**Billet handling cell: six-axis arm on a floor track, with gripper and racks**

**Who needs it**
- An integrator who fits each cell to one customer's graphite works. Billets are moved by hoist today, which is slow and chips them.

**What it handles**
- Graphite billets 310 mm across, 830 mm long, about 106 kg.
- 43 in store, each taken without moving another.
- One move every two minutes, two shifts, ten years: 1.2 million grips.

**Targets**
- Payload 200 kg, gripper included, throughout the arm's reach.
- The arm works along at least 6.5 m and runs the whole track in under 10 s.
- A billet returns within 2 mm of its taught place.
- Gripping leaves no marks. No billet falls on power loss or emergency stop.
- If control fails at full track speed, the loaded arm is stopped safely.

**Site**
- Everything that stands or runs on the floor fits 11 m by 5.5 m, arm swing excluded.
- One long side keeps an opening of at least 1.8 m for a billet trolley.
- Concrete floor, up to 3 mm high or low.
- No piece brought in is longer than 6 m. The hall crane lifts 2 t.
- Conductive graphite dust everywhere.
- The customer's wiring enclosure, 760 × 700 × 230 mm, stands inside the footprint.

**Interfaces**
- Tool face to ISO 9409-1, size 160, so that other tools fit.
- 400 V three-phase. The controller stands in its own cabinet, and its cables arrive near mid-track.

**Business**
- 40 cells a year.
- Build cost at most €100,000, without controller and billets.

## Design

**What a billet asks of the arm**

1. **Load and reach.** A billet (106 kg) and an 80 kg gripper make 186 kg of the 200 kg. The farthest billet lies 1.00 m past the end of travel and 1.91 m aside, so √(1.00² + 1.91²) = 2.16 m from axis 1. With a 1,125 mm lower arm and a 1,142.5 mm forearm, the wrist reaches 2.55 m at that height.

**Getting past 43 billets**

2. **A track between racks.** A fixed arm loses. In 5.5 m of width, a ring of billets has an inner radius of 2.75 − 0.83 = 1.92 m, which holds 38 even when touching. One straight row needs 43 × 0.31 = 13.3 m. I put 24 billets on one side, and 13 and 6 on the other, with the trolley's opening between.

3. **Racks.** Six modules of 60 mm square tube carry pairs of steel angles, corner up. Each pair forms a 90° cradle that centres its billet. The enclosure stands in a lower bay.

4. **Bed.** A 9 m bed breaks the 6 m limit, so it comes as 5.4 m and 3.6 m modules, bolted and dowelled. The rails bridge that joint. Stock 150 × 200 × 8 tube, with seats milled after welding, suits the cost aim better than a cast bed.

5. **Drive.** A ball screw loses: a 50 mm screw 7.6 m long whips below 250 rpm, and a 40 mm lead needs 1,500 rpm for 1 m/s. A module 3 rack and 30-tooth pinion have no such limit. The motor gives 19 Nm × 10 / 0.045 m = 4.2 kN, or 4 kN after losses. That moves 2,200 kg at 1.8 m/s², so 7.3 m take 7.3 + 0.55 = 7.9 s. A jack screw sets the backlash.

6. **End stops.** At 1 m/s the runaway carriage brings ½ × 2,200 × 1² + 7,700 N × 0.075 m = 1,680 J. Two shock absorbers at each end take 2,260 J.

7. **Floor.** At axis 2's peak the drive gives 17.4 kNm and the balancer 5.2. The 830 kg beyond the shoulder, 0.32 m out, adds 2.6. Over feet 1.11 m apart that is 22.7 kN. Less half the weight (10.8 kN), 12 kN lift one side, so every foot is bolted to an anchored plate.

**Holding the shoulder without a bigger motor**

8. **Axis 2.** It needs about 10,900 Nm with the tool plumb (estimate). The motor gives 35 × 235 × 0.85 = 6,990 Nm. A counterweight worth 5,200 Nm at 0.8 m would add 660 kg to the carriage. Three nested springs in a swinging barrel give the same and leave the drive 6,300 Nm at worst in that pose.

9. **The other axes.**
   - Axis 1: about 3,800 kg m² at full reach. Its reducer's 4,900 Nm accelerates that at 1.3 rad/s².
   - Axis 3: needs about 3,600 Nm with the tool plumb (estimate); the reducer is rated at 4,900.
   - Axis 4: needs 1,325 Nm with the tool level to one side (estimate); two spur stages give 17 × 86 × 0.98² = 1,400.
   - Axis 5: needs 1,325 Nm (estimate); three spur stages give 8 × 194 × 0.98³ = 1,460.
   - Axis 6: the billet hangs on its axis, so it only accelerates it; 445 Nm are there.

   Spur stages leave the middle of axis 4 open for cables.

10. **Links.** Base, frame, lower arm, arm housing, forearm and tilt housing are ductile iron. The wrist body is aluminium, because it is the largest casting out at the wrist. At 40 sets a year the cost aim points to sand moulds, not permanent ones. Castings get 3 mm of stock on machined faces.

11. **Overrun of axis 1.** A tempered 42CrMo4 pin meets a block beyond ±170°. It bends to absorb about 7 kJ and is then renewed.

**Taking a dusty billet by its ends**

12. **Gripper.** Fingers round the girth must come down in the 90 mm between billets and pass the cradles. Suction is poor on porous, dusty graphite. The ends are free, so two jaws press rubber pads on them.

13. **Force.** One screw with right and left threads centres the billet. Each jaw gets 4.2 Nm × 3 × 0.85 × 2π / 0.005 m / 2 = 6.7 kN, or 0.95 MPa on its pads. With friction of 0.3 they hold 4 kN against 1.04 kN of billet. The motor's brake keeps the grip without power.

**Cables that travel and twist**

14. An energy chain runs from near mid-track to the carriage. Its lower run rolls out in a trough; two more troughs lie under its free upper run. The riser leaves room for plugs under the base. The harness rises through the 130 mm hollow of axis 1 and hangs loose for 590 mm, so 170° twist it 290° a metre. It then loops up the arm in conduit and enters the forearm from behind. No air hose is needed.

**Making 40 a year**
- Castings: sand cast, milled or turned, drilled in jigs. Heavy places need risers or chills.
- Gears and toothed racks: hobbed, hardened; an outside grinder finishes the flanks.
- Plates: laser or flame cut. Precise seats are milled after welding.
- Beams, rack tubes, cradle bars: sawn stock, which asks for straight cuts and mitres.
- Troughs, chain bracket and floor brackets: laser cut and folded.
- Shafts, pins, bushes: turned; the gear shafts' journals are also ground.
- Balancer springs: hot coiled.
- Bought: eight servo motors with brakes, four cycloidal reducers, planetary and bevel gearboxes, rails, bearings, ball screw, swivel, chain, shock absorbers.

**Putting it up, and keeping it running**
1. Level the bed on jack screws, pack it, bolt it down, drill the anchors. Lay the near length of each rail, run the blocks on, then lay the far length, since the posts of the end stops leave no room for it later. Fit the toothed racks.
2. Add carriage and drive, set the mesh, fit the shock absorbers.
3. Join base, reducer 1 and frame on trestles, because the carrier's screws enter from below. Bolt them to the riser.
4. Add the lower arm. Close the balancer in a press and pin it in.
5. Add upper arm and wrist, both built aside.
6. Fit the gripper, draw in the harness, close clamps and covers, fill with oil.
7. Set out the racks, level them on their feet, shim and anchor their floor brackets, then load them.

For service, gauge holes mark each arm joint's zero, and six buttons release the arm's brakes singly. The balancer's rear cap comes off before the balancer is unpinned, because the rod's nut would press on it.

**Check against the brief**
- 43 billets: met, 24 + 13 + 6 in one layer, each free from above.
- 200 kg throughout the reach: missed with the tool level. Axis 2 is then 9% over its rating at full reach. The arm may pass through this pose but not dwell in it. Before release the balancer needs stronger springs, and parts that bear their pull, to take at least 640 Nm more off axis 2 there (6,300 + 1,325 − 6,990 = 635). Both loads are estimates, so the torque must be measured on a first arm before the springs are sized. The model still has the weaker springs and the parts made for them. Axis 3 is half a percent over its reducer's mean rating wherever the forearm is level too, but that rating is for turning under load; to hold still, the motor has 35 × 201 × 0.85 = 5,980 Nm for the 4,925 asked. Axes 4 and 5 have only 6% and 10% in hand over their estimated loads, so these must be measured too; an axis whose load proves to be above its rating needs a larger motor.
- Working length 6.5 m: met, 7.3 m. Under 10 s: met, 7.9 s.
- Return within 2 mm: to be tested.
- No marks, no dropped billet: to be tested; friction on dusty graphite decides.
- One move every two minutes: met. Two full track runs and two half turns of axis 1 take 2 × 7.9 + 2 × 3.1 = 22 s; the lifts and the jaws have the other 98 s.
- 1.2 million grips: to be tested; the gripper's welds are estimated at over two million. The life of the reducers, bearings and balancer springs has still to be worked out.
- Runaway stop: by calculation the shock absorbers take the energy at 1 m/s, but not if the failed control lets the motor run up to its 3,000 rpm. That is 1.41 m/s and 2,780 J, against 2,260. The drive needs a speed limit that works without the controller, or the posts need larger shock absorbers. What such a stop does to an outstretched arm is to be worked out, then tested.
- Floor area: met, 9.99 × 4.88 m, including the chain's loop, which runs past its trough at the far end.
- Opening: met, 2.06 m.
- Floor 3 mm high or low: met. The bed stands on shims, 2 to 8 mm thick. A rack's floor brackets are welded on at floor level, so a high spot raises the whole rack by 3 mm. Over a low spot its feet must then go 3 + 3 = 6 mm down, and they can, with 16 mm of thread left in their plates; with only 4 mm to go, a rack over both couldn't be levelled. The gaps under the brackets are shimmed when they are anchored.
- Longest piece: met, 5.4 m. Crane: met; the arm is heaviest at 1,250 kg.
- Dust: to be tested. The arm's joints and connector box are sealed, but the toothed rack, the rails and the gripper's screw are open and the balancer has a vent. If dust wears them, they need covers, and the vent a filter.
- Enclosure: met, in a bay 935 × 740 mm clear. Tool face: met, 11 M12 holes on a 160 mm circle. Supply: met, every motor is a 400 V one. Cable entry: met, 0.93 m from mid-track.
- 40 a year: sand casting, stock sections and cut plate suit it; capacity is to be tested.
- €100,000: not costed; quotes must settle it before release. Sand moulds, stock tube and cut plate serve it.

design.py (build123d, millimetres) builds the pieces and their assembly, and ends with product, the parts list, where each made piece names the folder of its shop programs. Its other words: bodies: what moves as one, the first standing still; joins: how the copies of a body hold; joints: a tree, each at 0 in the pose drawn; loops: pins that close a linkage; couples: gears, screws, belts and cables; springs: their two ends; order: each copy with the way it comes from, and how far; show: about six seconds of the product at work; stands: false if it is held, hung or bolted down; mounted: what a wall, door or bench holds; yearly: how many are made in a year; spec: the ratings, loads, sizes and flows of such a product; drives: what moves each axis; tools: tool points with their payload; unit: two parts of one bought reducer or screw; harnesses: wires and cables with their ends, holds and runs, cut to length; tolerances: datums, sizes and fits that matter, by piece. Part 1 of 5:

FILE: design.py
"""A 200 kg six-axis arm on a floor track, with its billet gripper and racks."""

import math
from collections import defaultdict, namedtuple
from contextlib import contextmanager
from functools import cache

from build123d import *


# ---------------------------------------------------------------- the arm's axes
DECK_Z = 630  # floor to the underside of the base
SHOULDER = (320, 780)
LOWER_ARM, ELBOW_RISE, FOREARM, FLANGE_X = 1125, 200, 1142.5, 200
BASE_TURN = 180  # the connector box points to the near end of the track
POSE = {1: -83.5, 2: 37, 3: -24, 4: 0, 5: 77, 6: 6.5}
RANGE = {1: (-170, 170), 2: (-65, 85), 3: (-180, 70), 4: (-300, 300), 5: (-130, 130), 6: (-360, 360)}
STOCK = 3  # on the machined faces of castings
LEAD = 1  # lead-in of milled seats
BREAK = 0.3  # off the cut edges that a hand meets; those of plates are drawn square

# ---------------------------------------------------------------- standard sizes
PITCH = {3: 0.5, 4: 0.7, 5: 0.8, 6: 1, 8: 1.25, 10: 1.5, 12: 1.75, 14: 1.5, 16: 2, 20: 2.5, 24: 3}
CORE = {3: 2.5, 4: 3.3, 5: 4.2, 6: 5, 8: 6.8, 10: 8.5, 12: 10.2, 14: 12.5, 16: 14, 20: 17.5, 24: 21}
CLEAR = {3: 3.4, 4: 4.5, 5: 5.5, 6: 6.6, 8: 9, 10: 11, 12: 13.5, 16: 17.5, 20: 22, 24: 26}
HEAD = {3: 5.5, 4: 7, 5: 8.5, 6: 10, 8: 13, 10: 16, 12: 18, 16: 24}
SOCKET = {3: 2.5, 4: 3, 5: 4, 6: 5, 8: 6, 10: 8, 12: 10, 16: 14}
HEXAGON = {8: (13, 5.3, 6.8), 16: (24, 10, 14.8), 20: (30, 12.5, 18), 24: (36, 15, 21.5)}  # across flats, bolt head, nut
PLAY = 0.04  # off every spigot, and between the fixed and the running parts of a bought unit
PRESS, BEARING_FIT = 0.03, 0.02  # interference of a ground shank, and of a bearing's ring between its shoulders
END_FLOAT = 0.3  # along the gear shafts
GAUGE_D = 6  # a reamed hole on each side of every arm joint; gauge pins in the two stand in one plane at the axis's zero
DOWEL_FLOAT, DIAMOND_SHANK, DIAMOND_LAND, DIAMOND_PLAY = 1, 10, 2, 0.06  # a second locator only clocks: a cover's second dowel stands in a slot, and the pin beside a spigot has a diamond head
DIAMOND_L, DIAMOND_SEAT, DIAMOND_ROOM = 24, 14, 1  # the diamond pin is driven to the bottom of its seat, and the other piece's blind hole shuts it in
SHIM, FRICTION_SHIM = 0.5, 0.2
PLUG_M = 14  # oil plugs, DIN 906 M14 x 1.5
Clamp = namedtuple("Clamp", "group largest length pitch height screw")  # DIN 3015-1: the largest bore, the body, and the length of its M6 screws
CLAMP_GROUPS, CLAMP_W, CLAMP_PLATE = [Clamp(2, 18, 42, 26, 33, 45), Clamp(3, 25, 50, 33, 36, 50), Clamp(4, 32, 59, 40, 42, 55), Clamp(5, 42, 71, 52, 58, 70)], 30, 3
RISER_BUNDLE, BASE_BUNDLE, TUBE_BUNDLE = 35, 25, 15  # across the harnesses where they lie bare
CONDUIT = {12: 16, 23: 30, 26: 35, 29: 39}  # corrugated conduit: its bore, and its clamp's

# ---------------------------------------------------------------- bought drives, sizes
Servo = namedtuple("Servo", "name flange plate body length spigot pcd m screw shaft out kg")
MAIN_MOTOR = Servo("AC servo motor 400 V 5.5 kW, 35 Nm and 16 A rated at 1500 rpm, 4500 rpm at most with weakened field, 24 V brake, resolver, PTC", 180, 18, 160, 235, 114.3, 200, 12, 35, 35, 58, 26)
ROLL_MOTOR = Servo("AC servo motor 400 V 3.6 kW, 17 Nm and 8 A rated, 3000 rpm at most, 24 V brake, resolver, PTC", 130, 12, 124, 230, 110, 145, 8, 25, 26, 28, 15)
BEND_MOTOR = Servo("AC servo motor 400 V 2.5 kW, 8 Nm and 6 A rated, 5000 rpm at most, 24 V brake, resolver, PTC", 100, 10, 96, 196, 80, 115, 6, 20, 26, 28, 8)
TURN_MOTOR = Servo("AC servo motor 400 V 1.3 kW, 4.2 Nm and 3 A rated, 4500 rpm at most, 24 V brake, resolver, PTC", 100, 10, 96, 150, 80, 115, 6, 20, 19, 22, 5.5)
JAW_MOTOR = TURN_MOTOR._replace(name=f"{TURN_MOTOR.name}, with two angled sockets", screw=30)
TRACK_MOTOR = Servo("AC servo motor 400 V 3 kW, 19 Nm and 9 A rated, 3000 rpm at most, 24 V brake, resolver, PTC", 180, 18, 174, 280, 114.3, 200, 12, 35, 35, 58, 24)
Reducer = namedtuple("Reducer", "name flange plate body spigot height carrier case_pcd case_n case_m out_pcd out_angles out_m kg")
CARRIER_POSTS, POST_SPREAD = range(30, 360, 60), 15  # three screws go up through each post of reducer 1's carrier, into the frame
REDUCER_1 = Reducer("sealed hollow cycloidal reducer 185:1, 4900 Nm mean, 12250 Nm at most", 560, 22, 470, 25, 95, 400, 520, 24, 12, 340, [post + k * POST_SPREAD for post in CARRIER_POSTS for k in (-1, 0, 1)], 16, 110)
REDUCER_2 = Reducer("cycloidal reducer 235:1, 7000 Nm mean, 17500 Nm at most", 390, 30, 320, 55, 70, 280, 356, 16, 12, 220, range(0, 360, 30), 16, 80)
REDUCER_3 = Reducer("cycloidal reducer 201:1, 4900 Nm mean, 12250 Nm at most", 350, 30, 284, 55, 70, 250, 322, 24, 12, 200, range(0, 360, 30), 16, 57)
REDUCER_6 = Reducer("sealed cycloidal reducer 125:1, 600 Nm mean, 1500 Nm at most", 184, 17, 150, 25, 55, 124, 168, 12, 8, 76, range(0, 360, 45), 10, 9)
HOLLOW_1, LINER_LIP = 130, 3  # cable way through axis 1; depth of the recess that traps a liner


class Bearing(namedtuple("Bearing", "name bore outside width grams")):  # sizes
    journal = property(lambda self: self.bore + BEARING_FIT)
    seat = property(lambda self: self.outside - BEARING_FIT)


SHAFT_BEARING = Bearing("cylindrical roller bearing NJ 205, 25 x 52 x 15", 25, 52, 15, 150)
SHAFT_RACE, SHAFT_RIBS = 31.5, (34.7, 43.8)  # its inner raceway, and the ribs of its inner and outer ring
NOSE_BEARING = Bearing("tapered roller bearing 32932, 160 x 220 x 38", 160, 220, 38, 4200)
TAIL_BEARING = Bearing("tapered roller bearing 32020, 100 x 150 x 32", 100, 150, 32, 1900)
FORK_BEARING = Bearing("tapered roller bearing 32916, 80 x 110 x 20", 80, 110, 20, 550)
FORK_RACES = (89, 98, 107)  # its cone's faces, and the two ends of its cup's track
EYE_BEARING = Bearing("sealed and greased spherical roller bearing BS2-2208-2RS, 40 x 80 x 28", 40, 80, 28, 570)
PIVOT_BEARING = Bearing("sealed and greased needle roller bearing NA4910-2RS, 50 x 72 x 23", 50, 72, 23, 300)

# ---------------------------------------------------------------- spur gears
# After hardening all gears and racks go out to a gear grinder, who takes FLANK_STOCK off their flanks, to DIN 3962 grade 6; the hobbing here cuts that finished flank
BACKLASH, FLANK_STOCK = 0.05, 0.1  # off each gear's teeth: at its fixed, dowelled centres a mesh has 0.1 mm of room, of which their error and the runout take 0.06
Gear = namedtuple("Gear", "module teeth shift z0 z1")
MOTOR_PINION = Gear(1.5, 12, 0.4, -54, -28)
# At rated torque, with load factors of 1.1 x 1.15, the last stages have 1290 (axis 4) and 1330 MPa (axis 5) on their flanks, and under 345 MPa at their roots; the steel bears 1470 and 860
ROLL_WHEEL_1 = Gear(1.5, 132, -0.4, -172, -150)
ROLL_PINION_2, ROLL_WHEEL_2 = Gear(3, 12, 0.4, -228, -177), Gear(3, 94, -0.4, -224, -180)
BEND_WHEEL_1, BEND_PINION_2, BEND_WHEEL_2 = Gear(1.5, 98, -0.4, 142, 164), Gear(2, 15, 0.4, 179, 211), Gear(2, 96, -0.4, 182, 208)
BEND_PINION_3, BEND_WHEEL_3 = Gear(4, 14, 0.4, 136, 180), Gear(4, 52, -0.4, 137, 179)
TRACK_PINION, FELT_WHEEL = Gear(3, 30, 0, 272, 302), Gear(3, 18, 0, 273, 298)
KEY_W, KEY_H, KEY_DEPTH, KEY_L, KEY_SEAT, KEY_CORNER = 8, 7, 4, 18, 7.98, 0.25  # DIN 6885 A, in a P9 seat
PINION_SHANK, HUB_NOSE = 15, 38  # a hub's nose bears on the inner ring of its shaft's bearing

# ---------------------------------------------------------------- base and frame (x forward, z up; s is measured to the right)
BASE_TOP, BASE_FOOT, BASE_PCD = 185, 50, 800  # the base between riser and frame, with its connector box
BASE_ANGLES = [corner + side for corner in (45, 135, 225, 315) for side in (-7.5, 7.5)]
GUIDE_PINS = [(-250, 250), (250, -250)]
BOX_X, BOX_HALF, BOX_TOP, BOX_LEDGE = (-590, -340), 200, 200, 29
LID_SCREWS = [(x, y) for x in (-587, -349) for y in (-197, 0, 197)]
PLATE_SCREWS = [(x, y) for x in (-550, -380) for y in (-172, 172)]
PLATE_T = 4
POWER_SOCKET, SIGNAL_SOCKET, TOOL_SOCKET = (-467.5, -126), (-397, -76), (-535, -84)
POWER_SCREWS, POWER_CUT, POWER_FLANGE, POWER_BODY = (130, 32), (110, 35), 4.5, (120, 43, 28)  # bulkhead housing, size 24B, with its gasket
ROUND_SOCKETS = ((25, SIGNAL_SOCKET), (16, TOOL_SOCKET))
SMB_AT, SMB_SIZE, SMB_LIFT = (-475, 10), (120, 130), 12  # serial measurement board
BRAKE_AT, BRAKE_SIZE, BRAKE_LIFT = (-530, 10), (70, 170), 150  # brake release board
BUTTON_X, BUTTON_PITCH, GUARD_T = -15, 22, 12
BATTERY_AT = (-440, 125)
FRAME_Z, FRAME_FLOOR, FRAME_DECK = 280, 320, 405
MOTOR_1_RADIUS, MOTOR_1_ANGLE = 160, 120
TOOLING_D = 8  # holes by which castings are screwed to the fixture
# Inside the tub's sloping wall each has a flat boss for its drill and its screw's head, listed by the height of its top
TUB_BOSSES, TUB_BOSS_D, TUB_BOSS_H = {378: [(-270, 60), (-265, -60), (-265, -140), (-245, -300), (-120, -310)], 400: [(20, -265), (175, -195), (165, 205)]}, 20, 34
TUB_TOOLING = sum(TUB_BOSSES.values(), [])
# The tub drains sideways through its wall, and a skirt drips that off 9 mm below the seal of reducer 1 and outside its case
FRAME_DRAINS, DRAIN_SIZE, SKIRT_R, SKIRT_Z = (25, 58, 168, 205), (30, 14), (239, 249), 264  # the drains by their angles
FRAME_TOOLING = [(125, 425), (130, 610), (345, 550), (230, 560), (-305, 425), (-215, 425)]
HOUSING_TOOLING = [(-168, 0), (-119, -119), (0, -168), (119, -119)]
# Overrun stop of axis 1, at 171 degrees: the tempered pin yields at 13.5 kNm, which is 140 kN on the block and 210 MPa in its neck. At full reach, load and speed
# the arm brings 7 kJ; that bends the pin 30 degrees, with 15 mm of it still behind the block, and it is then renewed
STOP_PIN_X, STOP_PIN_Z, STOP_PIN_D, STOP_TIP_D, STOP_SOCKET, STOP_BOSS, STOP_SCREW_Z = 305, (222, 352), 50, 40, 90, 110, 400
STOP_BLOCK_X, STOP_BLOCK_HALF, STOP_BLOCK_Z = (-337, -289), 27, (220, 255)  # its neck
SHOULDER_FACE, MOTOR_BACK = 50, 150  # reducer 2's seat; from a reducer's seat to its motor's
SHOULDER_DAMPERS, SHOULDER_DAMPER_R, SHOULDER_DAMPER_S = ((-79, 1), (99, -1)), 235, 92
ELBOW_DAMPERS, ELBOW_DAMPER_R, ELBOW_DAMPER_S = ((15, -1), (95, 1)), 215, 232
CLAMP_BLOCK = 30
BASE_CLAMP, FRAME_CLAMP = (-392, 0, BOX_LEDGE + PLATE_T + CLAMP_BLOCK), (180, -90, 422)  # the first lies under the connector box's lid
# The wires hang loose from the top of this tube, 590 mm along axis 1, so that 170 degrees twist them 290 a metre, where a resolver's cable bears 456
MAST_CLAMP, MAST_Z, MAST_D, MAST_WALL = (44, 24, 690), (300, 710), 42, 3
BULKHEAD_X, BULKHEAD_Z, BULKHEAD_HOLE = (-282, -272), 83, 80  # with its split grommet, it seals the connector box

# ---------------------------------------------------------------- balancer (z along the rod, from the pivot)
PIVOT, BALANCER_S, EYE = (-349, 638), 194, (-200, -50)
BARREL_D, BARREL_Z, BARREL_NOSE, BARREL_WALL = 350, (-135, 335), 375, 9
BARREL_PCD, BARREL_SCREWS, CAP_PCD = 360, 12, 170
TRUNNION, BUSH_D, BUSH_PCD, BUSH_FLANGE = (216, 239), 66, 86, 5
WIPER, NIPPLE_Z, NIPPLE_X = (58, 7), 368, 59  # the bush has a wiper and is greased through the barrel's nose
HORN_FACE, BRACKET_T = 215, 32
BRACKET_SCREWS = [(17, -80), (68, -80), (43, -148), (94, -148)]
BRACKET_DOWELS = [(42.5, -80), (68.5, -148)]  # both take the springs' 27 kN, so their holes get their last reaming through bracket and horn screwed together
BRACKET_OUTLINE = [(0, 0, 55), (35, -165, 12), (135, -165, 12)]
ROD_D, ROD_Z, ROD_TAIL, PISTON_Z, SPRING_SEAT = 50, (-563, -95), -631, (-607, -587), 324  # the rod's sizes are from its eye
OUTER_SPRING, MIDDLE_SPRING, INNER_SPRING = (25, 316, 4.75), (21, 248, 5.75), (17, 188, 8)  # wire, outside, active coils
SPRING_FREE = 535  # together they give 8.6 to 27 kN, at 650 MPa at most
SPRING_STEP, SPRING_PLAY = 8, 2  # at both ends each spring is centred on a step, which is the seat of the next; 9 mm lie between the coils
EAR_GAP, EAR_T, EYE_T, EYE_PIN_PCD = 46, 30, 40, 68
# Both ears are bored alike: a tube anvil backs the eye's inner ring through the inner one while the pin is pressed in, and a sleeve, set with retaining compound, then takes its place
EAR_BORE, EYE_SLEEVE_L = 48, 40
EYE_SWING = (110, 294)  # where the rod points on the lower arm at the two ends of axis 2
EYE_OUTLINE = [(0, 0, 52), (-18, ROD_Z[1] + 6, 6), (18, ROD_Z[1] + 6, 6)]

# ---------------------------------------------------------------- lower arm: z, rear, front, inner s, and the flat outer face from, to
ARM_ROWS = [(0, -160, 165, 126, -140, 150), (145, -128, 236, 130, -75, 178), (330, -99, 226, 200, 8, 165), (555, -112, 204, 245, -5, 145),
            (860, -133, 177, 268, -22, 122), (1000, -147, 166, 281, -95, 128), (1125, -163, 163, 281, -140, 145)]
ARM_OUT, ARM_WALL, HUB_D, CUP_D, HUB_FLANGE = 455, 13, 336, 268, 28
SHOULDER_SLANT, ELBOW_SLANT = ((-170, 272), (240, 455)), ((1295, 358), (877, 455))  # z and s of the faces round the openings
ARM_CLAMPS, ARM_CLAMP_S = [(78, 250), (48, 885)], 343
ARM_PADS = [(112, 605), (48, 405)]  # for extra equipment

# ---------------------------------------------------------------- arm housing and forearm (from axis 3)
ELBOW_FACE, ELBOW_GAUGE, HOUSING_R, HOUSING_NOSE = 205, 120, 140, 255
CASE_FRONT, CASE_FLOOR, CASE_SPLIT, COVER_SEAT, COVER_BACK, SPOUT_END = -120, -143, -200, -230, -277, -292
CASE_OUTLINE = [(0, 200, 168), (330, 125, 55), (330, 243, 55)]
CASE_SCREWS = [(-158, 200), (-100, 78), (40, 45), (200, 63), (362, 93), (362, 275), (200, 316), (40, 352), (-100, 322)]
CASE_DOWELS, COVER_DOWEL_D, COVER_DOWEL_DEPTH = [(120, 54), (120, 334)], 8, 14
COVER_PLUG, SPOUT_PCD = (160, 275), 220
SPOUT_PLATE_PCD, SPOUT_PLATE_T, SPOUT_HOLE = 144, 3, 50
COUNTER_Y, MOTOR_4_Y = 159, 267  # gear centres of axis 4
TAIL_SEAT, NOSE_SEAT, TUBE_X, TUBE_BORE = -108, 190, (-190, 635), 56  # bearing shoulders and cable way
TUBE_PCD, TUBE_SCREWS, WRIST_PCD, WRIST_SCREWS, WRIST_PILOT, WRIST_D = 78, 12, 208, 16, 150, 236
HATCH_X, HATCH_S, HATCH_SCREWS = 398, 94, [(-82, 0), (0, -47), (82, 0), (0, 47)]
TUBE_PAD_S, TUBE_CLAMP_X, TUBE_CLAMP_S = 92, 566, -19  # behind the clamp the wires lie loose along axis 4 for 850 mm, and twist 350 degrees a metre at most
TOP_CLAMP, TAIL_CLAMP = (200, -30, 352), (-160, 270, 52)
EQUIPMENT_BOSS, EQUIPMENT_S = (183, 288), 128

# ---------------------------------------------------------------- wrist (from the wrist centre)
WRIST_REAR = TUBE_X[1] - FOREARM
FORK_GAP, FORK_FLOOR, FORK_RIM, SIDE_SEAT = 104, 134, 150, 211
SIDE_FACE, GEARED_FACE, CAP_FACE = 212, 221, 233  # the left cover, the right cover and its bearing caps
SHAFT_B_X, SHAFT_A_X, MOTOR_5_X, MOTOR_5_S = -132, -243, -325.5, 112
SIDE_OUTLINE = [(-328, 0, 92), (0, 0, 135)]
SIDE_SCREWS = [(126, 0), (60, 111), (-110, 112), (-300, 87), (-411, 0), (-300, -87), (-110, -112), (60, -111)]
SIDE_DOWELS = [(-220, 98), (-40, -122)]
THROAT = [(150, -150), (150, 150), (-263, 150), (-146, 10), (-146, -10), (-263, -150)]
WRIST_CLAMP_X, GROMMET_X, GROMMET_HOLE, LEAD_TIE = -215, -75, 28, (-75, -62)
TILT_X, TILT_HALF, MOTOR_6_X, TRUNNION_PCD, TILT_CAP_PCD = (-85, 120), 100, 70, 58, 153  # inside the fork
TRUNNION_SEAT, TRUNNION_PILOT = 80, 79.9
OUTER_SEAL, SEAL_BOSS, TRUNNION_END = (90, 110, 8), 146, 147  # the left bearing is packed with grease between two seals
TOOL_PCD, TOOL_D, TOOL_RECESS, TOOL_DOWEL_D = 160, 200, 100, 12  # ISO 9409-1-160-11-M12

# ---------------------------------------------------------------- gripper (z up from the tool face, beam along y)
SWIVEL_H, SPIGOT_H, NECK_Z, BEAM_TOP, BEAM, BEAM_WALL, BEAM_HALF = 90, 5, (-272, -105), -280, 110, 3, 850
JAW_Y, JAW_STROKE, JAW_DROP, JAW_HALF, JAW_T, CHEEK_T, PAD_T = 505, 100, 190, 65, 12, 5, 10
# Each jaw presses two rubber pads on an end of the billet, level with its axis: 6700 N, or 0.95 MPa. With a friction of 0.3 on dusty graphite
# they hold 4 kN, which is 3.3 times the payload's weight and 1.7 times what an emergency stop asks
PAD_SIZE, PAD_X, PAD_DROP = (40, 90), 40, 140
GUIDE_X, GUIDE_Y, GUIDE_W, GUIDE_H = 35, (410, 720), 20, 30  # size 20 profile rails, with two blocks on each
GUIDE_HOLES, GUIDE_BLOCK_Y, SLIDE_END = range(445, 686, 60), (555, 672), 700
SEAT_HALF, SEAT_T = 48, 6  # the seats of the rails and of the motor, as milled after welding
SEAT_Y = (GUIDE_Y[0] - 80, GUIDE_Y[1])  # the seat of the rails runs on inward, so that the weld across its end lies clear of the inner blocks' pull
LUG_Y, LUG_SIZE, LUG_PITCH = 612, (20, 80, 45), 28  # the ends of its slot stop the stroke
NUT_BLOCK, NUT_RELIEF = (45, 75), 32
# One ball screw with a right and a left thread moves both jaws, so they centre the billet and its pull stays in the screw
SCREW_D, SCREW_LEAD, SCREW_JOURNAL, SCREW_HALF, JAW_RATIO = 20, 5, 15, (690, 895), 3  # SCREW_HALF: to the end of a thread, and of a journal
BALL_NUT, NUT_FLANGE, NUT_PCD = (36, 41), (58, 44, 10), 47  # DIN 69051 form B: body; flange, across its flats, and thick
SUPPORT_SIDE, SUPPORT_T, SUPPORT_PILOT, SUPPORT_PCD = 52, 9, 40, 50  # flanged screw support FF15
BEAM_FLANGE_T, BEARING_PLATE_T = 8, 6
JAW_DRIVE_Y, ADAPTER_D, ADAPTER_T = 230, 130, 12
ADAPTER_SPIGOT, BEVEL_BOX, BEVEL_PILOT, BEVEL_PCD = 86, 80, 44, 62
NECK_D, NECK_WALL = 120, 5

# ---------------------------------------------------------------- track
BED_X, BED_Y, BED_Z, BEAM_WALL_BED = (-8070, -4470, 930), (300, 450), (50, 250), 8
BED_FLANGE_T, BED_BOLTS, BED_DOWELS = 15, [(470, z) for z in (80, 150, 220)], [(470, z) for z in (115, 185)]
FOOT_X = [660 - 1200 * k for k in range(5)] + [-4950 - 1200 * k for k in range(3)]
TIE_X, TIE = FOOT_X + [840, -4570, -7850], (140, 80, 5)
FOOT_W, FOOT_Y, FOOT_T, FLOOR_W, FLOOR_T, GUSSET_PITCH, JACK_Y = 220, (380, 620), 20, 300, 25, 180, 555
STRIP_L, STRIP_X0, STRIP_Y, STRIP_T, LAND_H, STRIPS = 1785, -8040, (280, 400), 20, 5, 5
RAIL_Y, RAIL_W, RAIL_H, BLOCK_W, BLOCK_H, RAIL_PITCH = 365, 45, 38, 86, 70, 105  # size 45 profile rail
RAIL_X0, RAIL_SCREWS, RAIL_LENGTHS = -7830, 41, 2  # the rails bridge the joints of the bed and of the seats
TOOTH_BAR, RACK_TEETH, RACK_LINE, RACK_SCREW_Y, RACK_SCREWS, RACK_HOLE_D, RACK_LENGTHS = 29, 156, 279, 295, 14, 10, 6  # module 3, in butted lengths
TRAVEL = (-7200, 100)
STOP_X, STOP_Y, POST_T, BUFFER_Z = (-8015, 835), 371, 20, 355
# The loaded carriage, 2200 kg at 1 m/s with its drive still pushing, brings 1680 J; a pair of shock absorbers takes 2260 J, at 19 kN each
BUFFER_M, BUFFER_BODY, BUFFER_REACH, BUFFER_NUT = 45, (-133, 12), 99, 10  # from the post's face
CARRIAGE_X, CARRIAGE_HALF, CARRIAGE_Z, SKIM = (-700, 620), 410, (338, 370), 2  # SKIM comes off the block seats and the deck after welding
BLOCKS = [(x, y) for x in (-420, 440) for y in (-RAIL_Y, RAIL_Y)]
BLOCK_SCREWS = [(x, y) for x in (-30, 30) for y in (-30, 30)]
DRIVE_AT, FELT_AT, GEARHEAD_H, GEARHEAD_HALF, GEARHEAD_PCD, GEARHEAD_PILOT = (-560, -234), (-435, -251.7), 260, 80, 185, 110
MESH_SET, JACK_GAP, JACK_T, JACK_Z = 1, 6, 15, 10  # a screw slides the gearhead up to 1 mm either way, which sets the backlash
DECK_X, DECK_HALF, DECK_T = (-377, 627), 360, 30
WEB_Y, WEB_X, WEB_T, CROSS_WEBS, RISER_RIBS = 280, (-350, 600), 20, (-280, 280), (-280, 280)
# The limit switch meets a cam 8 mm past each end of the travel, and 8 mm before the buffers; the home switch meets the near cam at -12
SWITCH_AT, HOME_AT, SWITCH_SIZE, SWITCH_PITCH = (-80, 298), (40, 298), (80, 36, 36), 60
CAM_X, CAM_HALF, CAM_FOOT, CAM_PITCH = (-7410, 150), 122, 14, 3 * RAIL_PITCH
TROUGH_Y, TROUGH_H, TROUGH_T, TROUGH_L, TROUGH_X = (35, 278), 50, 2, 2688, (-7860, -4465, -1775)
HEM_R, HEM_L = 1.6, 10  # the trough's walls are hemmed inward, 4 mm clear of the chain
CHAIN_Y, CHAIN_W, CHAIN_T, CHAIN_R, CHAIN_Z, CHAIN_BEND, CHAIN_ENDS, CHAIN_LINK = 156, 220, 50, 175, 161.5, -4900, (-4700, -740), 100
CHAIN_INSIDE, CHAIN_SCREW_Z = 42, 42
SHELF_T, STUD_COLLAR, BED_EARTH, CARRIAGE_EARTH = 6, 4, (-4600, 0), (-440, -30)
CHAIN_BRACKET = [(-700, 480.5), (-550, 480.5), (-550, CARRIAGE_Z[1]), (-480, CARRIAGE_Z[1])]

# ---------------------------------------------------------------- racks
TUBE, TUBE_WALL, RACK_DEPTH, RACK_Z = 60, 3, 930, (100, 960)
RACK_FOOT_T, FOOT_SPARE = 25, 3  # a foot can be set 6 mm down, with 16 mm of its thread still in the plate: a high spot raises the rack by 3 mm, and a low one lies 3 mm deep
Module = namedtuple("Module", "size length bays billets")
LONG, MIDDLE, SHORT = Module("long", 3200, 3, 8), Module("middle", 2400, 3, 6), Module("short", 2050, 2, 5)
RACKS = [(-8400, -1910, (LONG, LONG, LONG)), (-8420, 1895, (LONG, SHORT)), (-1110, 1885, (MIDDLE,))]
BILLET_D, BILLET_L, BILLET_PITCH = 310, 830, 400
CRADLE, CRADLE_WALL, CRADLE_L, CRADLE_SPREAD = 100, 6, 900, 112
CRADLE_TOE = 0.05  # a rolled angle's blunt toes are drawn sharp, and this far into the rail
CABINET, CABINET_AT = (760, 230, 700), (-3750, 1895)


# ================================================================ sketches and features that the pieces share
TOP, SIDE, FRONT = Plane.XY, Plane.XZ, Plane.YZ  # normals: up, to the right, forward
CUT, ORIGIN, BOTH = Mode.SUBTRACT, ((0, 0),), (-1, 1)


def polar(radius, angle, centre=(0, 0)):
    return centre[0] + radius * math.cos(math.radians(angle)), centre[1] + radius * math.sin(math.radians(angle))


def ring(pcd, count, start=0.0, centre=(0, 0)):
    return [polar(pcd / 2, start + 360 * k / count, centre) for k in range(count)]


def row(pitch, count):
    return [pitch * (k - (count - 1) / 2) for k in range(count)]


def corners(size, inset, centre=(0, 0)):
    return [(centre[0] + i * (size[0] / 2 - inset), centre[1] + j * (size[1] / 2 - inset)) for i in BOTH for j in BOTH]


def about(plane, centre):
    return plane.shift_origin(plane.from_local_coords(centre))


def circles(d, at=ORIGIN):
    with BuildSketch() as sketch:
        with Locations(*at):
            Circle(d / 2)
    return sketch.sketch


def outline(points, radius=0):
    with BuildSketch() as sketch:
        Polygon(*points, align=None)
        if radius:
            fillet(sketch.vertices(), radius)
    return sketch.sketch


def oblong(u0, u1, v0, v1, radius=0):
    return outline([(u0, v0), (u1, v0), (u1, v1), (u0, v1)], radius)


def belt(wheels, grow=0):
    """The outline that wraps circles (u, v, radius), listed anticlockwise."""
    wheels = [(u, v, r + grow) for u, v, r in wheels]
    pairs = list(zip(wheels, wheels[1:] + wheels[:1]))
    normals = [math.degrees(math.atan2(b[1] - a[1], b[0] - a[0]) - math.acos((a[2] - b[2]) / math.dist(a[:2], b[:2]))) for a, b in pairs]
    with BuildSketch() as sketch:
        with BuildLine():
            for k, (a, b) in enumerate(pairs):
                CenterArc(a[:2], a[2], normals[k - 1], (normals[k] - normals[k - 1]) % 360)
                Line(polar(a[2], normals[k], a), polar(b[2], normals[k], b))
        make_face()
    return sketch.sketch


def slab(sketch, z0, z1, plane=TOP, mode=Mode.ADD):
    extrude(plane.offset(min(z0, z1)) * sketch, amount=abs(z1 - z0), dir=plane.z_dir, mode=mode)


def boss(d, z0, z1, at=ORIGIN, plane=TOP):
    slab(circles(d, at), z0, z1, plane)


def bore(d, z0, z1, at=ORIGIN, plane=TOP):
    slab(circles(d, at), z0, z1, plane, CUT)


def tapped(m, mouth, end, at=ORIGIN, plane=TOP):
    """Blind threads, with the core hole three pitches deeper."""
    bore(m, mouth, end, at, plane)
    bore(CORE[m], end, end + math.copysign(3 * PITCH[m], end - mouth), at, plane)


def turned(profile, plane=TOP, mode=Mode.ADD, radius=0, edge=0, sharp=0):
    """Revolves (r, z) points about the plane's normal; corners off the axis are rounded, or the outer ones chamfered (but for those at the radius sharp)."""
    area = sum(a[0] * b[1] - b[0] * a[1] for a, b in zip(profile, profile[1:] + profile[:1]))
    outer = [b for a, b, c in zip(profile[-1:] + profile, profile, profile[1:] + profile[:1])
             if b[0] not in (0, sharp) and area * ((b[0] - a[0]) * (c[1] - b[1]) - (b[1] - a[1]) * (c[0] - b[0])) > 0 and min(math.dist(a, b), math.dist(b, c)) > 2 * edge]
    with BuildSketch() as section:
        Polygon(*profile, align=None)
        if radius:
            fillet([v for v in section.vertices() if v.X > 0], radius)
        if edge:
            chamfer([v for v in section.vertices() if any(math.dist((v.X, v.Y), p) < 1e-6 for p in outer)], edge)
    revolve(Plane(plane.origin, plane.x_dir, -plane.y_dir) * section.sketch, Axis(plane.origin, plane.z_dir), mode=mode)


def seat(d, mouth, end, centre=(0, 0), plane=TOP):
    """A milled bore with its lead-in."""
    step = math.copysign(LEAD, end - mouth)
    turned([(0, mouth), (d / 2 + LEAD, mouth), (d / 2, mouth + step), (d / 2, end), (0, end)], about(plane, centre), CUT)


def gauge_hole(at, out=(0, 0, 1)):
    bore(GAUGE_D, -8, 1, plane=Plane(at, z_dir=out))


def blend(sections, plane=TOP, mode=Mode.ADD):
    """Lofts through (height, sketch) sections."""
    loft([plane.offset(z) * sketch for z, sketch in sections], ruled=True, mode=mode)


def dome(wheels, z0, z1, radius, grow=0, plane=TOP):
    """A belt outline raised from z0 to z1, with its far edge rounded."""
    with BuildPart() as part:
        slab(belt(wheels, grow), z0, z1)
        fillet(part.edges().group_by(Axis.Z)[-1 if z1 > z0 else 0], radius)
    return plane * part.part


def notches(wheels, at, width):
    """Recesses for screw heads, open toward the edge of a belt outline."""
    edge = belt(wheels, 10).face().outer_wire()
    return Sketch([belt([(*p, width / 2), (*tuple(edge.closest_points(p)[0])[:2], width / 2)]).face() for p in at])


def box_section(w, h, wall):
    with BuildSketch() as sketch:
        RectangleRounded(w, h, 2 * wall)
        RectangleRounded(w - 2 * wall, h - 2 * wall, wall, mode=CUT)
    return sketch.sketch


def bend_radius(t):
    return 1.5 * t


def folded(path, t):
    """The section of a sheet bent at right angles; path is its underside, and the metal lies on the left."""
    ways = [(Vector(b) - Vector(a)).normalized() for a, b in zip(path, path[1:])]
    lefts = [Vector(-w.Y, w.X) * t for w in ways]
    under = [Vector(p) for p in path]
    over = [p + shift for p, shift in zip(under, [lefts[0], *(a + b for a, b in zip(lefts, lefts[1:])), lefts[-1]])]
    with BuildSketch() as sketch:
        Polygon(*under, *over[::-1], align=None)
        for k in range(1, len(path) - 1):
            inner, outer = (over[k], under[k]) if ways[k - 1].cross(ways[k]).Z > 0 else (under[k], over[k])
            fillet(sketch.vertices().sort_by_distance(outer)[0], bend_radius(t) + t)
            fillet(sketch.vertices().sort_by_distance(inner)[0], bend_radius(t))
    return sketch.sketch


def tip_radius(gear):
    return gear.module * (gear.teeth / 2 + 1 + gear.shift)


def rim_radius(gear):
    return tip_radius(gear) - 3.2 * gear.module


def toothed_rim(gear):
    """Teeth as a 20 degree hob leaves them: involute flanks over trochoid roots, with a gap on +x."""
    m, pitch_r, angle = gear.module, gear.module * gear.teeth / 2, math.radians(20)
    nose = 0.2 * m
    depth = m * (1.25 - gear.shift) - nose
    half = math.pi * m / 4 + BACKLASH / 2 - gear.shift * m * math.tan(angle)
    aside = half - depth * math.tan(angle) - nose / math.cos(angle)

    def cut_by(down, across, slope):
        along = down / math.tan(slope)
        return math.hypot(pitch_r - down, along), math.degrees(math.atan2(along, pitch_r - down) + (across - along) / pitch_r)

    def involute(r):
        roll = math.acos(min(1, pitch_r * math.cos(angle) / r))
        return r, math.degrees(half / pitch_r + math.tan(roll) - roll - math.tan(angle) + angle)

    root = [cut_by(depth + nose * math.sin(s), aside + nose * math.cos(s), s) for s in map(math.radians, (90, 48, 20))]
    flank = [root[-1], involute((root[-1][0] + tip_radius(gear)) / 2), involute(tip_radius(gear))]
    edges, each = [], 360 / gear.teeth
    for turn in (k * each for k in range(gear.teeth)):
        arcs = [[(r, -a) for r, a in flank[::-1]], [(r, -a) for r, a in root[::-1]], root, flank, [flank[-1], (flank[-1][0], each / 2), (flank[-1][0], each - flank[-1][1])]]
        edges += [Edge.make_three_point_arc(*[polar(r, turn + a) for r, a in arc]) for arc in arcs]
        edges.insert(-3, Edge.make_line(*[polar(root[0][0], turn + side * root[0][1]) for side in BOTH]))
    return Face(Wire(edges), [Wire.make_circle(rim_radius(gear))])


def hobbed(blank, gear):
    with BuildPart() as part:
        add(blank)
        turned([(rim_radius(gear), gear.z0), (tip_radius(gear) + 1, gear.z0), (tip_radius(gear) + 1, gear.z1), (rim_radius(gear), gear.z1)], mode=CUT)
        slab(toothed_rim(gear), gear.z0, gear.z1)
    return part.part


def keyway(d, z0, z1):
    slab(oblong(0, d / 2 + KEY_H - KEY_DEPTH + 0.3, -KEY_W / 2, KEY_W / 2, KEY_CORNER), z0, z1, mode=CUT)


def key_outline(z, width):
    return belt([(0, z + side * (KEY_L - KEY_W) / 2, width / 2) for side in BOTH])


def dowel_slot(dowels):
    """The ends of the slot for a cover's second dowel; it points at the first."""
    first, second = map(Vector, dowels)
    return [tuple(second + (second - first).normalized() * side * DOWEL_FLOAT)[:2] for side in BOTH]


def dowel_seats(dowels, z0, z1):
    bore(COVER_DOWEL_D, z0, z1, dowels[:1])
    slab(belt([(*at, COVER_DOWEL_D / 2) for at in dowel_slot(dowels)]), z0, z1, mode=CUT)


def clamp_group(d):
    return next(size for size in CLAMP_GROUPS if d <= size.largest)


def clamp_screws(d):
    return row(clamp_group(d).pitch, 2)


def clamp_pad(d, centre=(0, 0), turn=0):
    """The outline of a cast seat for a clamp, long in u before it is turned."""
    u, v = clamp_group(d).length / 2 + 2, CLAMP_W / 2
    return Pos(*centre) * Rot(0, 0, turn) * oblong(-u, u, -v, v, 6)


def motor_screws(servo, centre=(0, 0), turn=0):
    return ring(servo.pcd, 4, 45 + turn, centre)


def case_screws(reducer, centre=(0, 0)):
    return ring(reducer.case_pcd, reducer.case_n, 0 if reducer is REDUCER_6 else 180 / reducer.case_n, centre)


def carrier_screws(reducer, centre=(0, 0)):
    return [polar(reducer.out_pcd / 2, a, centre) for a in reducer.out_angles]


def damper_plane(centre, angle, facing, radius, s):
    """The face of a damper's lug, at an angle forward of upright about a pitch axis."""
    x, z = polar(radius, 90 - angle, centre)
    nx, nz = polar(facing, -angle)
    return Plane((x, -s, z), (0, 1, 0), (nx, 0, nz))


def radial(centre, radius, angle, s):
    """The plane of a hole that points at a pitch axis."""
    (x, z), (nx, nz) = polar(radius, angle, centre), polar(1, angle)
    return Plane((x, -s, z), (0, 1, 0), (nx, 0, nz))


FRAME_PLUGS = [radial(SHOULDER, 205, angle, 0) for angle in (90, -45)]  # to fill and to drain
HOUSING_PLUGS = [radial((0, 0), 158, angle, 150) for angle in (202, 292)] + [Plane((-170, 385, 184), z_dir=(0, 1, 0)), Plane((-170, 0, 32), z_dir=(0, 0, -1))]
HORN_DOWELS = [(PIVOT[0] + u, PIVOT[1] + v) for u, v in BRACKET_DOWELS]
WRIST_PLUGS, PANEL_RISE = [(-207, 33), (-52, -91)], 4
MOTOR_1_AT = polar(MOTOR_1_RADIUS, MOTOR_1_ANGLE)
ELBOW, AXIS_4, COUNTER_AT, MOTOR_4_AT = (0, LOWER_ARM), (0, ELBOW_RISE), (COUNTER_Y, ELBOW_RISE), (MOTOR_4_Y, ELBOW_RISE)
WRIST_SEATS = [(SHAFT_A_X, 0), (SHAFT_B_X, 0)]
ARM_HUBS = [((0, 0), SHOULDER_FACE + REDUCER_2.height, REDUCER_2), (ELBOW, ELBOW_FACE + REDUCER_3.height, REDUCER_3)]
FRAME_LUGS = [damper_plane(SHOULDER, *lug, SHOULDER_DAMPER_R, SHOULDER_DAMPER_S) for lug in SHOULDER_DAMPERS]
HOUSING_LUGS = [damper_plane((0, 0), *lug, ELBOW_DAMPER_R, ELBOW_DAMPER_S) for lug in ELBOW_DAMPERS]
HORN_SCREWS = [(PIVOT[0] + x, PIVOT[1] + z) for x, z in BRACKET_SCREWS]
EAR_FACES = [BALANCER_S + side * (EAR_GAP / 2 + EAR_T) for side in BOTH]
PILOT = 4  # depth of the recess that centres a link on a reducer's carrier


# ================================================================ base
@cache
def base_casting():
    x0, x1 = BOX_X
    with BuildPart() as part:
        turned([(284, 12), (305, 12), (305, 125), (283, BASE_TOP + STOCK), (232, BASE_TOP + STOCK), (232, 164), (246, 150), (275, 146), (291, 115)], radius=4)
        for x, y in corners((2, 2), 0):  # four feet, each between two ribs
            foot = [(x * u, y * v) for u, v in ((135, 265), (205, 360), (290, 360), (377, 273), (377, 200), (265, 135))]
            slab(outline(foot, 18), -STOCK, BASE_FOOT + STOCK)
        for angle in (corner + side * 14.5 for corner in (45, 135, 225, 315) for side in BOTH):
            slab(outline([(292, 30), (405, 30), (398, 62), (345, 118), (292, 128)], 8), -7, 7, SIDE.rotated((0, 0, angle)))
        slab(oblong(-130, 130, -308, 308, 10) - circles(596), 20, 116)  # flat sides between the feet
        slab(oblong(268, 292, -34, 34, 5), 112, 150)
        bore(36, 132, 200, ring(610, REDUCER_1.case_n))  # flutes between the screw bosses
        bore(STOP_PIN_D - 2, STOP_PIN_Z[0] - STOP_SOCKET - 4, 200, [(STOP_PIN_X, 0)])  # the stop pin drops out into this flute
        slab(oblong(x0, x1, -BOX_HALF, BOX_HALF, 35), 12, BOX_TOP)
        slab(oblong(x0 - 8, x1, -BOX_HALF - 8, BOX_HALF + 8, 12), BOX_TOP - 20, BOX_TOP + STOCK)
        slab(oblong(-115, 115, 12, 150, 20), x1 - 5, BULKHEAD_X[1], FRONT)  # cable tunnel
        half = [(110, 136), (110, 150), *[(STOP_BLOCK_HALF, z) for z in STOP_BLOCK_Z]]
        block = outline(half + [(-y, z) for y, z in half[::-1]], 5)
        slab(block, *STOP_BLOCK_X, FRONT)  # stop block of axis 1, buttressed to the tunnel's walls
        for face, wall, top in zip(STOP_BLOCK_X, (x1, BULKHEAD_X[1]), (BOX_TOP, BASE_TOP)):  # and cast in one with the box and the ring
            slab(block & oblong(-BOX_HALF, BOX_HALF, 0, top - STOCK), face, wall, FRONT)
        slab(oblong(x0 + 12, x1 - 18, 12 - BOX_HALF, BOX_HALF - 12, 25), BOX_LEDGE + STOCK, BOX_TOP + 10, mode=CUT)
        slab(oblong(-560, -375, -160, 160, 15), 0, 40, mode=CUT)
        slab(oblong(-100, 100, 40, 135, 15), x1 - 25, BULKHEAD_X[0], FRONT, CUT)
        bore(BULKHEAD_HOLE, BULKHEAD_X[0] - 1, BULKHEAD_X[1] + 1, [(0, BULKHEAD_Z)], FRONT)
    return part.part


def make_base():
    x0, x1 = BOX_X
    with BuildPart() as part:
        add(base_casting())
        bore(1000, -10, 0)
        bore(570, BASE_TOP, BASE_TOP + 10)
        seat(REDUCER_1.body, BASE_TOP, BASE_TOP - 30)
        tapped(12, BASE_TOP, BASE_TOP - 22, case_screws(REDUCER_1))
        feet = [polar(BASE_PCD / 2, a) for a in BASE_ANGLES]
        bore(50, BASE_FOOT, BASE_FOOT + 10, feet)
        bore(CLEAR[24], 0, BASE_FOOT, feet)
        bore(20, 0, BASE_FOOT + STOCK, GUIDE_PINS)
        slab(oblong(x0 - 20, x1 + 2, -250, 250), BOX_TOP, BOX_TOP + 10, mode=CUT)
        slab(oblong(x0 + 16, x1 - 22, 16 - BOX_HALF, BOX_HALF - 16, 26), BOX_LEDGE, BOX_LEDGE + 10, mode=CUT)
        tapped(6, BOX_TOP, BOX_TOP - 13, LID_SCREWS)
        tapped(6, BOX_LEDGE, BOX_LEDGE - 11, PLATE_SCREWS)
        gauge_hole((305, 0, 100), (1, 0, 0))
    return part.part


BUTTONS = [(BRAKE_AT[0] + BUTTON_X, BRAKE_AT[1] + y) for y in row(BUTTON_PITCH, 6)]
GUARD_SCREWS = [(BRAKE_AT[0] + BUTTON_X, BRAKE_AT[1] + y) for y in row(7 * BUTTON_PITCH, 2)]


def make_box_lid():
    with BuildPart() as part:
        slab(oblong(-627, BOX_X[1], -BOX_HALF - 8, BOX_HALF + 8, 12), 0, 5)
        bore(CLEAR[6], 0, 5, LID_SCREWS)
        bore(12, 0, 5, BUTTONS)
        bore(5, 0, 5, GUARD_SCREWS)
    return part.part


def make_button_guard():  # each brake release button lies 8 mm down a well that only a fingertip enters
    with BuildPart() as part:
        slab(belt([(*at, 17) for at in GUARD_SCREWS]), 0, GUARD_T)
        bore(18, 0, GUARD_T, BUTTONS)
        bore(CLEAR[5], 0, GUARD_T, GUARD_SCREWS)
    return part.part


def power_outline(inset):
    u, v = (size / 2 - inset for size in POWER_CUT)
    return oblong(-u, u, -v, v, 3)


def make_connector_plate():  # the sockets face down through the riser
    with BuildPart() as part:
        slab(oblong(BOX_X[0] + 17, BOX_X[1] - 23, 17 - BOX_HALF, BOX_HALF - 17, 26), 0, PLATE_T)
        bore(CLEAR[6], 0, PLATE_T, PLATE_SCREWS + BASE_CLAMP_SCREWS)
        slab(Pos(*POWER_SOCKET) * power_outline(0), 0, PLATE_T, mode=CUT)
        for m, at in ROUND_SOCKETS:
            bore(m + 0.5, 0, PLATE_T, [at])
        bore(3, 0, PLATE_T, [(x + u, y + v) for (x, y), holes in ((SMB_AT, SMB_HOLES), (BRAKE_AT, BRAKE_HOLES)) for u, v in holes])
        bore(4, 0, PLATE_T, corners(POWER_SCREWS, 0, POWER_SOCKET) + [(BATTERY_AT[0] + x, BATTERY_AT[1]) for x in row(80, 2)])
    return part.part


def make_clamp_block():  # lifts the harness's first clamp to the height of the bulkhead's hole
    half = clamp_group(BASE_BUNDLE).length / 2
    with BuildPart() as part:
        slab(Pos(*BASE_CLAMP[:2]) * oblong(-CLAMP_W / 2, CLAMP_W / 2, -half, half), 0, CLAMP_BLOCK)
        bore(6, 0, CLAMP_BLOCK, BASE_CLAMP_SCREWS)
    return part.part


BASE_CLAMP_SCREWS = [(BASE_CLAMP[0], y) for y in clamp_screws(BASE_BUNDLE)]
SMB_HOLES = corners(SMB_SIZE, 5)
BRAKE_HOLES = corners(BRAKE_SIZE, 5) + [(5 - BRAKE_SIZE[0] / 2, 0)]


def circuit_board(size, holes):
    with BuildPart() as part:
        Box(*size, 1.6, align=(Align.CENTER, Align.CENTER, Align.MIN))
        bore(3.2, 0, 1.6, holes)
    return part.part


def make_measurement_board():
    return circuit_board(SMB_SIZE, SMB_HOLES)


def make_brake_board():
    return circuit_board(BRAKE_SIZE, BRAKE_HOLES)


# ================================================================ frame
def damper_lug(plane, depth):
    """A lug that stands on a joint's housing, outside the reducer's flange."""
    slab(outline([(-22, -30), (depth - 45, -30), (depth - 45, 30), (-22, 30)], 8), -34, 0, plane)

@cache
def frame_casting():
    low = [(-215, -190), (-60, -245), (235, -135), (235, 135), (70, 245), (-150, 235), (-245, 60)]
    high = [(-335, -412), (-150, -412), (310, -160), (310, 160), (100, 280), (-200, 280), (-335, 100)]
    floor = [(-195, -170), (-60, -220), (205, -120), (205, 120), (65, 220), (-140, 210), (-220, 55)]
    mouth = [(-312, -378), (-155, -378), (292, -146), (292, 150), (96, 263), (-192, 263), (-312, 92)]
    upright = [(305, 85, 225, -50, 140), (400, 80, 322, -50, 150), (570, 85, 412, -47, 120), (SHOULDER[1], 125, 500, -44, 62)]
    with BuildPart() as part:
        blend([(FRAME_Z + 5, outline(low, 70)), (385, outline(high, 45)), (400, outline(high, 45))])
        turned([(0, FRAME_Z - PILOT), (SKIRT_R[0], FRAME_Z - PILOT), (SKIRT_R[0], SKIRT_Z), (SKIRT_R[1], SKIRT_Z), (SKIRT_R[1], FRAME_Z + 15), (0, FRAME_Z + 15)])
        for side in BOTH:  # horns that carry the balancer
            horn = outline([(-330, 388), (-90, 388), (-190, 460), (-262, 582), (-362, 582), (-335, 450)], 14)
            slab(horn, BALANCER_S + side * 182, BALANCER_S + side * (HORN_FACE - 1), SIDE)
            slab(outline([(-333, 464), (-200, 464), (-265, 578), (-357, 578)], 10), BALANCER_S + side * 200, BALANCER_S + side * (HORN_FACE + STOCK), SIDE)
        blend([(FRAME_FLOOR + STOCK, outline(floor, 70)), (401, outline(mouth, 40))], mode=CUT)
        for top, at in TUB_BOSSES.items():
            boss(TUB_BOSS_D, top - TUB_BOSS_H, top, at)
        slab(outline([(-215, 380), (-80, 380), (-80, 470), (-195, 460)]), -30, 20, SIDE, CUT)
        slab(outline([(-225, 305), (-195, 305), (-195, 440), (-325, 440), (-325, 388)], 6), -20, 12, SIDE)
        blend([(z, oblong(x0, x1, y0, y1, 35)) for z, x0, x1, y0, y1 in upright])
        blend([(z, oblong(x0, x1, y0, y1, 22)) for z, x0, x1, y0, y1 in ((323, 99, 226, -35, 127), (400, 95, 303, -35, 135), (570, 100, 395, -32, 105), (715, 128, 455, -30, 65))], mode=CUT)
        turned([(0, SHOULDER_FACE + STOCK), (195, SHOULDER_FACE + STOCK), (205, SHOULDER_FACE - 7), (205, -35), (140, -88), (128, SHOULDER_FACE - MOTOR_BACK - STOCK), (0, SHOULDER_FACE - MOTOR_BACK - STOCK)], about(SIDE, SHOULDER), radius=6)
        for lug, (angle, facing) in zip(FRAME_LUGS, SHOULDER_DAMPERS):
            damper_lug(lug, 160)
            slab(oblong(47, 115, *sorted((0, -40 * facing))), -34, 0, lug)
            boss(70, -25, 45, [polar(205, 90 - angle + 12 * facing, SHOULDER)], SIDE)
        turned([(0, 300), (72, 300), (72, 360), (118, 380), (118, FRAME_DECK + STOCK), (0, FRAME_DECK + STOCK)], about(TOP, MOTOR_1_AT), radius=5)
        slab(belt([(185, 475, 52), (265, 480, 55)]), -160, 60, SIDE, CUT)  # window for the harness
        slab(Pos(*FRAME_CLAMP[:2]) * oblong(-38, 38, -18, 52, 8), FRAME_CLAMP[2] - 20, FRAME_CLAMP[2])  # clamp shelf
        slab(clamp_pad(MAST_D, MAST_CLAMP[1:]), MAST_CLAMP[0], 122, FRONT)  # clamp post
        bore(STOP_BOSS - 10, FRAME_Z + 20, STOP_PIN_Z[1], [(STOP_PIN_X + 15, 0)])  # room for the stop pin to bend
        boss(STOP_BOSS, STOP_PIN_Z[1], STOP_PIN_Z[1] + STOP_SOCKET + 14, [(STOP_PIN_X, 0)])
        for angle in FRAME_DRAINS:
            slab(Pos(0, FRAME_FLOOR) * oblong(-DRAIN_SIZE[0] / 2, DRAIN_SIZE[0] / 2, 0, DRAIN_SIZE[1], 5), 200, 330, FRONT.rotated((0, 0, angle)), CUT)
        turned([(0, 70), (157, 70), (157, 31), (168, 20), (168, -25), (85, -72), (54, -72), (54, -120), (0, -120)], about(SIDE, SHOULDER), CUT, 4)
        turned([(0, 260), (27, 260), (27, 320), (54, 340), (54, 420), (0, 420)], about(TOP, MOTOR_1_AT), CUT, 4)
        bore(HOLLOW_1, 260, 420)
        bore(STOP_PIN_D - 2 * STOCK, 260, STOP_PIN_Z[1] + STOP_SOCKET + 14, [(STOP_PIN_X, 0)])
    return part.part


def make_frame():
    pad = SHOULDER_FACE - MOTOR_BACK
    with BuildPart() as part:
        add(frame_casting())
        seat(REDUCER_1.carrier, FRAME_Z - PILOT, FRAME_Z)
        bore(HOLLOW_1 + 12, FRAME_Z, FRAME_Z + LINER_LIP)
        tapped(16, FRAME_Z, FRAME_Z + 26, carrier_screws(REDUCER_1))
        bore(238, FRAME_DECK, FRAME_DECK + 5, [MOTOR_1_AT])
        seat(MAIN_MOTOR.spigot, FRAME_DECK, FRAME_DECK - 10, MOTOR_1_AT)
        tapped(12, FRAME_DECK, FRAME_DECK - 21, motor_screws(MAIN_MOTOR, MOTOR_1_AT, MOTOR_1_ANGLE))
        bore(402, SHOULDER_FACE, SHOULDER_FACE + 5, [SHOULDER], SIDE)
        seat(REDUCER_2.body, SHOULDER_FACE, SHOULDER_FACE - 26, SHOULDER, SIDE)
        tapped(12, SHOULDER_FACE, SHOULDER_FACE - 23, case_screws(REDUCER_2, SHOULDER), SIDE)
        bore(280, pad, pad - 5, [SHOULDER], SIDE)
        seat(MAIN_MOTOR.spigot, pad, pad + 10, SHOULDER, SIDE)
        tapped(12, pad, pad + 21, motor_screws(MAIN_MOTOR, SHOULDER), SIDE)
        for side in BOTH:
            face = BALANCER_S + side * HORN_FACE
            slab(oblong(-370, -195, 460, 590), face, face + side * 5, SIDE, CUT)
            bore(16, face, BALANCER_S + side * 182, HORN_SCREWS + HORN_DOWELS, SIDE)
        bore(STOP_PIN_D, STOP_PIN_Z[1], STOP_PIN_Z[1] + STOP_SOCKET, [(STOP_PIN_X, 0)])
        bore(8, STOP_PIN_X, STOP_PIN_X + STOP_BOSS, [(0, STOP_SCREW_Z)], FRONT)
        gauge_hole((STOP_PIN_X + STOP_BOSS / 2, 0, STOP_SCREW_Z - 25), (1, 0, 0))
        gauge_hole((SHOULDER[0], -25, SHOULDER[1] + 205))
        for lug in FRAME_LUGS:
            tapped(10, 0, -18, plane=lug)
        tapped(6, FRAME_CLAMP[2], FRAME_CLAMP[2] - 12, [(FRAME_CLAMP[0] + x, FRAME_CLAMP[1]) for x in clamp_screws(CONDUIT[26])])
        tapped(6, MAST_CLAMP[0], MAST_CLAMP[0] + 12, [(MAST_CLAMP[1] + y, MAST_CLAMP[2]) for y in clamp_screws(MAST_D)], FRONT)
        bore(TOOLING_D, FRAME_Z - PILOT, FRAME_DECK, TUB_TOOLING)
        bore(TOOLING_D, -160, 420, FRAME_TOOLING, SIDE)
        for plug in FRAME_PLUGS:
            bore(PLUG_M, -45, 2, plane=plug)
    return part.part


def make_frame_liner():  # guards the harness in the hollow of axis 1
    r, lip = HOLLOW_1 / 2 - 1, LINER_LIP - 0.3
    with BuildPart() as part:
        turned([(r - 5, -122), (r, -122), (r, 0), (r + 6.9, 0), (r + 6.9, lip), (r, lip), (r, 46), (r - 5, 46)], edge=1)
    return part.part


def make_stop_pin():
    r, tip = (STOP_PIN_D - PLAY) / 2, STOP_PIN_Z[0] - STOP_PIN_Z[1]
    with BuildPart() as part:
        turned([(0, tip), (STOP_TIP_D / 2, tip), (r, 0), (r, STOP_SOCKET), (0, STOP_SOCKET)], edge=1.5)  # the taper spreads the bend
    return part.part


def make_mast_tube():  # guards the twisting wires above the liner
    with BuildPart() as part:
        boss(MAST_D, *MAST_Z)
        bore(MAST_D - 2 * MAST_WALL, *MAST_Z)
    return part.part


# ================================================================ balancer
def spring_steps(z, by_bore):
    """The (r, z) corners of the steps that centre the three springs by their bores or their outsides, from the outer spring in."""
    radii = [outside / 2 + (-wire - SPRING_PLAY if by_bore else SPRING_PLAY) for wire, outside, _ in (OUTER_SPRING, MIDDLE_SPRING, INNER_SPRING)]
    return [(r, z + SPRING_STEP * (k + rise)) for k, r in enumerate(radii) for rise in (0, 1)]


def spring_ends(k):
    return ROD_LENGTH + PISTON_Z[1] + k * SPRING_STEP, SPRING_SEAT + k * SPRING_STEP


@cache
def barrel_casting():
    (z0, z1), r = BARREL_Z, BARREL_D / 2
    with BuildPart() as part:
        turned([(0, z0 - STOCK), (193, z0 - STOCK), (193, z0 + 24), (r, z0 + 30), (r, z1), (125, z1 + 8), (118, z1 + 22), (60, z1 + 26), (54, BARREL_NOSE + STOCK), (0, BARREL_NOSE + STOCK)], radius=5)
        for side in BOTH:
            turned([(0, side * 150), (48, side * 150), (36, side * (TRUNNION[0] - 3)), (28, side * (TRUNNION[0] - 3)), (28, side * (TRUNNION[1] + STOCK)), (0, side * (TRUNNION[1] + STOCK))], SIDE)
        slab(belt([(0, 50, 14), (0, 90, 14)]), -r - 4, 10 - r, FRONT)  # lifting pad
        boss(13, -45, -NIPPLE_X, [(0, NIPPLE_Z)], FRONT)
        inside = r - BARREL_WALL
        turned([(0, z0 - 20), (inside, z0 - 20), (inside, SPRING_SEAT - 3 * SPRING_STEP), *spring_steps(SPRING_SEAT - SPRING_STEP, False), (46, SPRING_SEAT + 2 * SPRING_STEP), (44, 315), (30, 315), (30, 400), (0, 400)], mode=CUT, radius=2)
    return part.part


def make_balancer_barrel():
    r = PIVOT_BEARING.journal / 2
    with BuildPart() as part:
        add(barrel_casting())
        bore(400, BARREL_Z[0] - 5, BARREL_Z[0])
        tapped(10, BARREL_Z[0], BARREL_Z[0] + 16, ring(BARREL_PCD, BARREL_SCREWS, 15))
        bore(130, BARREL_NOSE, BARREL_NOSE + 5)
        seat(BUSH_D, BARREL_NOSE, BARREL_NOSE - 50)
        bore(6, 0, -NIPPLE_X, [(0, NIPPLE_Z)], FRONT)
        tapped(6, BARREL_NOSE, BARREL_NOSE - 13, ring(BUSH_PCD, 4, 45))
        for side in BOTH:
            ends = [side * s for s in (TRUNNION[0], TRUNNION[1] - LEAD, TRUNNION[1], TRUNNION[1] + 5)]
            turned([(r, ends[0]), (35, ends[0]), (35, ends[3]), (0, ends[3]), (0, ends[2]), (r - LEAD, ends[2]), (r, ends[1])], SIDE, CUT)
    return part.part


def make_balancer_cover():
    with BuildPart() as part:
        boss(386, -12, 0)
        bore(120, -12, 0)
        bore(CLEAR[10], -12, 0, ring(BARREL_PCD, BARREL_SCREWS, 15))
        bore(6, -12, 0, ring(CAP_PCD, 4, 45))
    return part.part


def make_balancer_cap():  # comes off for the spacer tool
    with BuildPart() as part:
        turned([(0, -18), (55, -18), (72, -6), (98, -6), (98, 0), (58, 0), (58, -8), (0, -8)], edge=1)
        bore(CLEAR[6], -6, 0, ring(CAP_PCD, 4, 45))
        bore(25, -18, 0)  # vent
    return part.part


def guide_bush_blank():
    r, floor = (BUSH_D - PLAY) / 2, BUSH_FLANGE - WIPER[1]
    with BuildPart() as part:
        turned([(ROD_D / 2, -48), (r, -48), (r, 0), (52, 0), (52, BUSH_FLANGE), (WIPER[0] / 2, BUSH_FLANGE), (WIPER[0] / 2, floor), (ROD_D / 2, floor)], edge=1)
    return part.part


def make_guide_bush():
    with BuildPart() as part:
        add(guide_bush_blank())
        bore(CLEAR[6], 0, BUSH_FLANGE, ring(BUSH_PCD, 4, 45))
        bore(4, 0, -BUSH_D, [(0, NIPPLE_Z - BARREL_NOSE)], FRONT)
    return part.part


def make_balancer_rod():
    (z0, z1), r = ROD_Z, ROD_D / 2 - 0.04
    with BuildPart() as part:
        turned([(0, ROD_TAIL), (12, ROD_TAIL), (12, z0 - 6), (10, z0 - 6), (10, z0), (r, z0), (r, z1), (10, z1), (10, z1 + 6), (12, z1 + 6), (12, z1 + 32), (0, z1 + 32)], edge=1.5)
    return part.part


def make_balancer_piston():
    with BuildPart() as part:
        boss(OUTER_SPRING[1], *PISTON_Z)
        bore(24.5, *PISTON_Z)
    return part.part


def make_spring_locator():
    with BuildPart() as part:
        turned([(12.25, PISTON_Z[1]), *spring_steps(PISTON_Z[1], True), (12.25, ROD_Z[0])], edge=1)
    return part.part
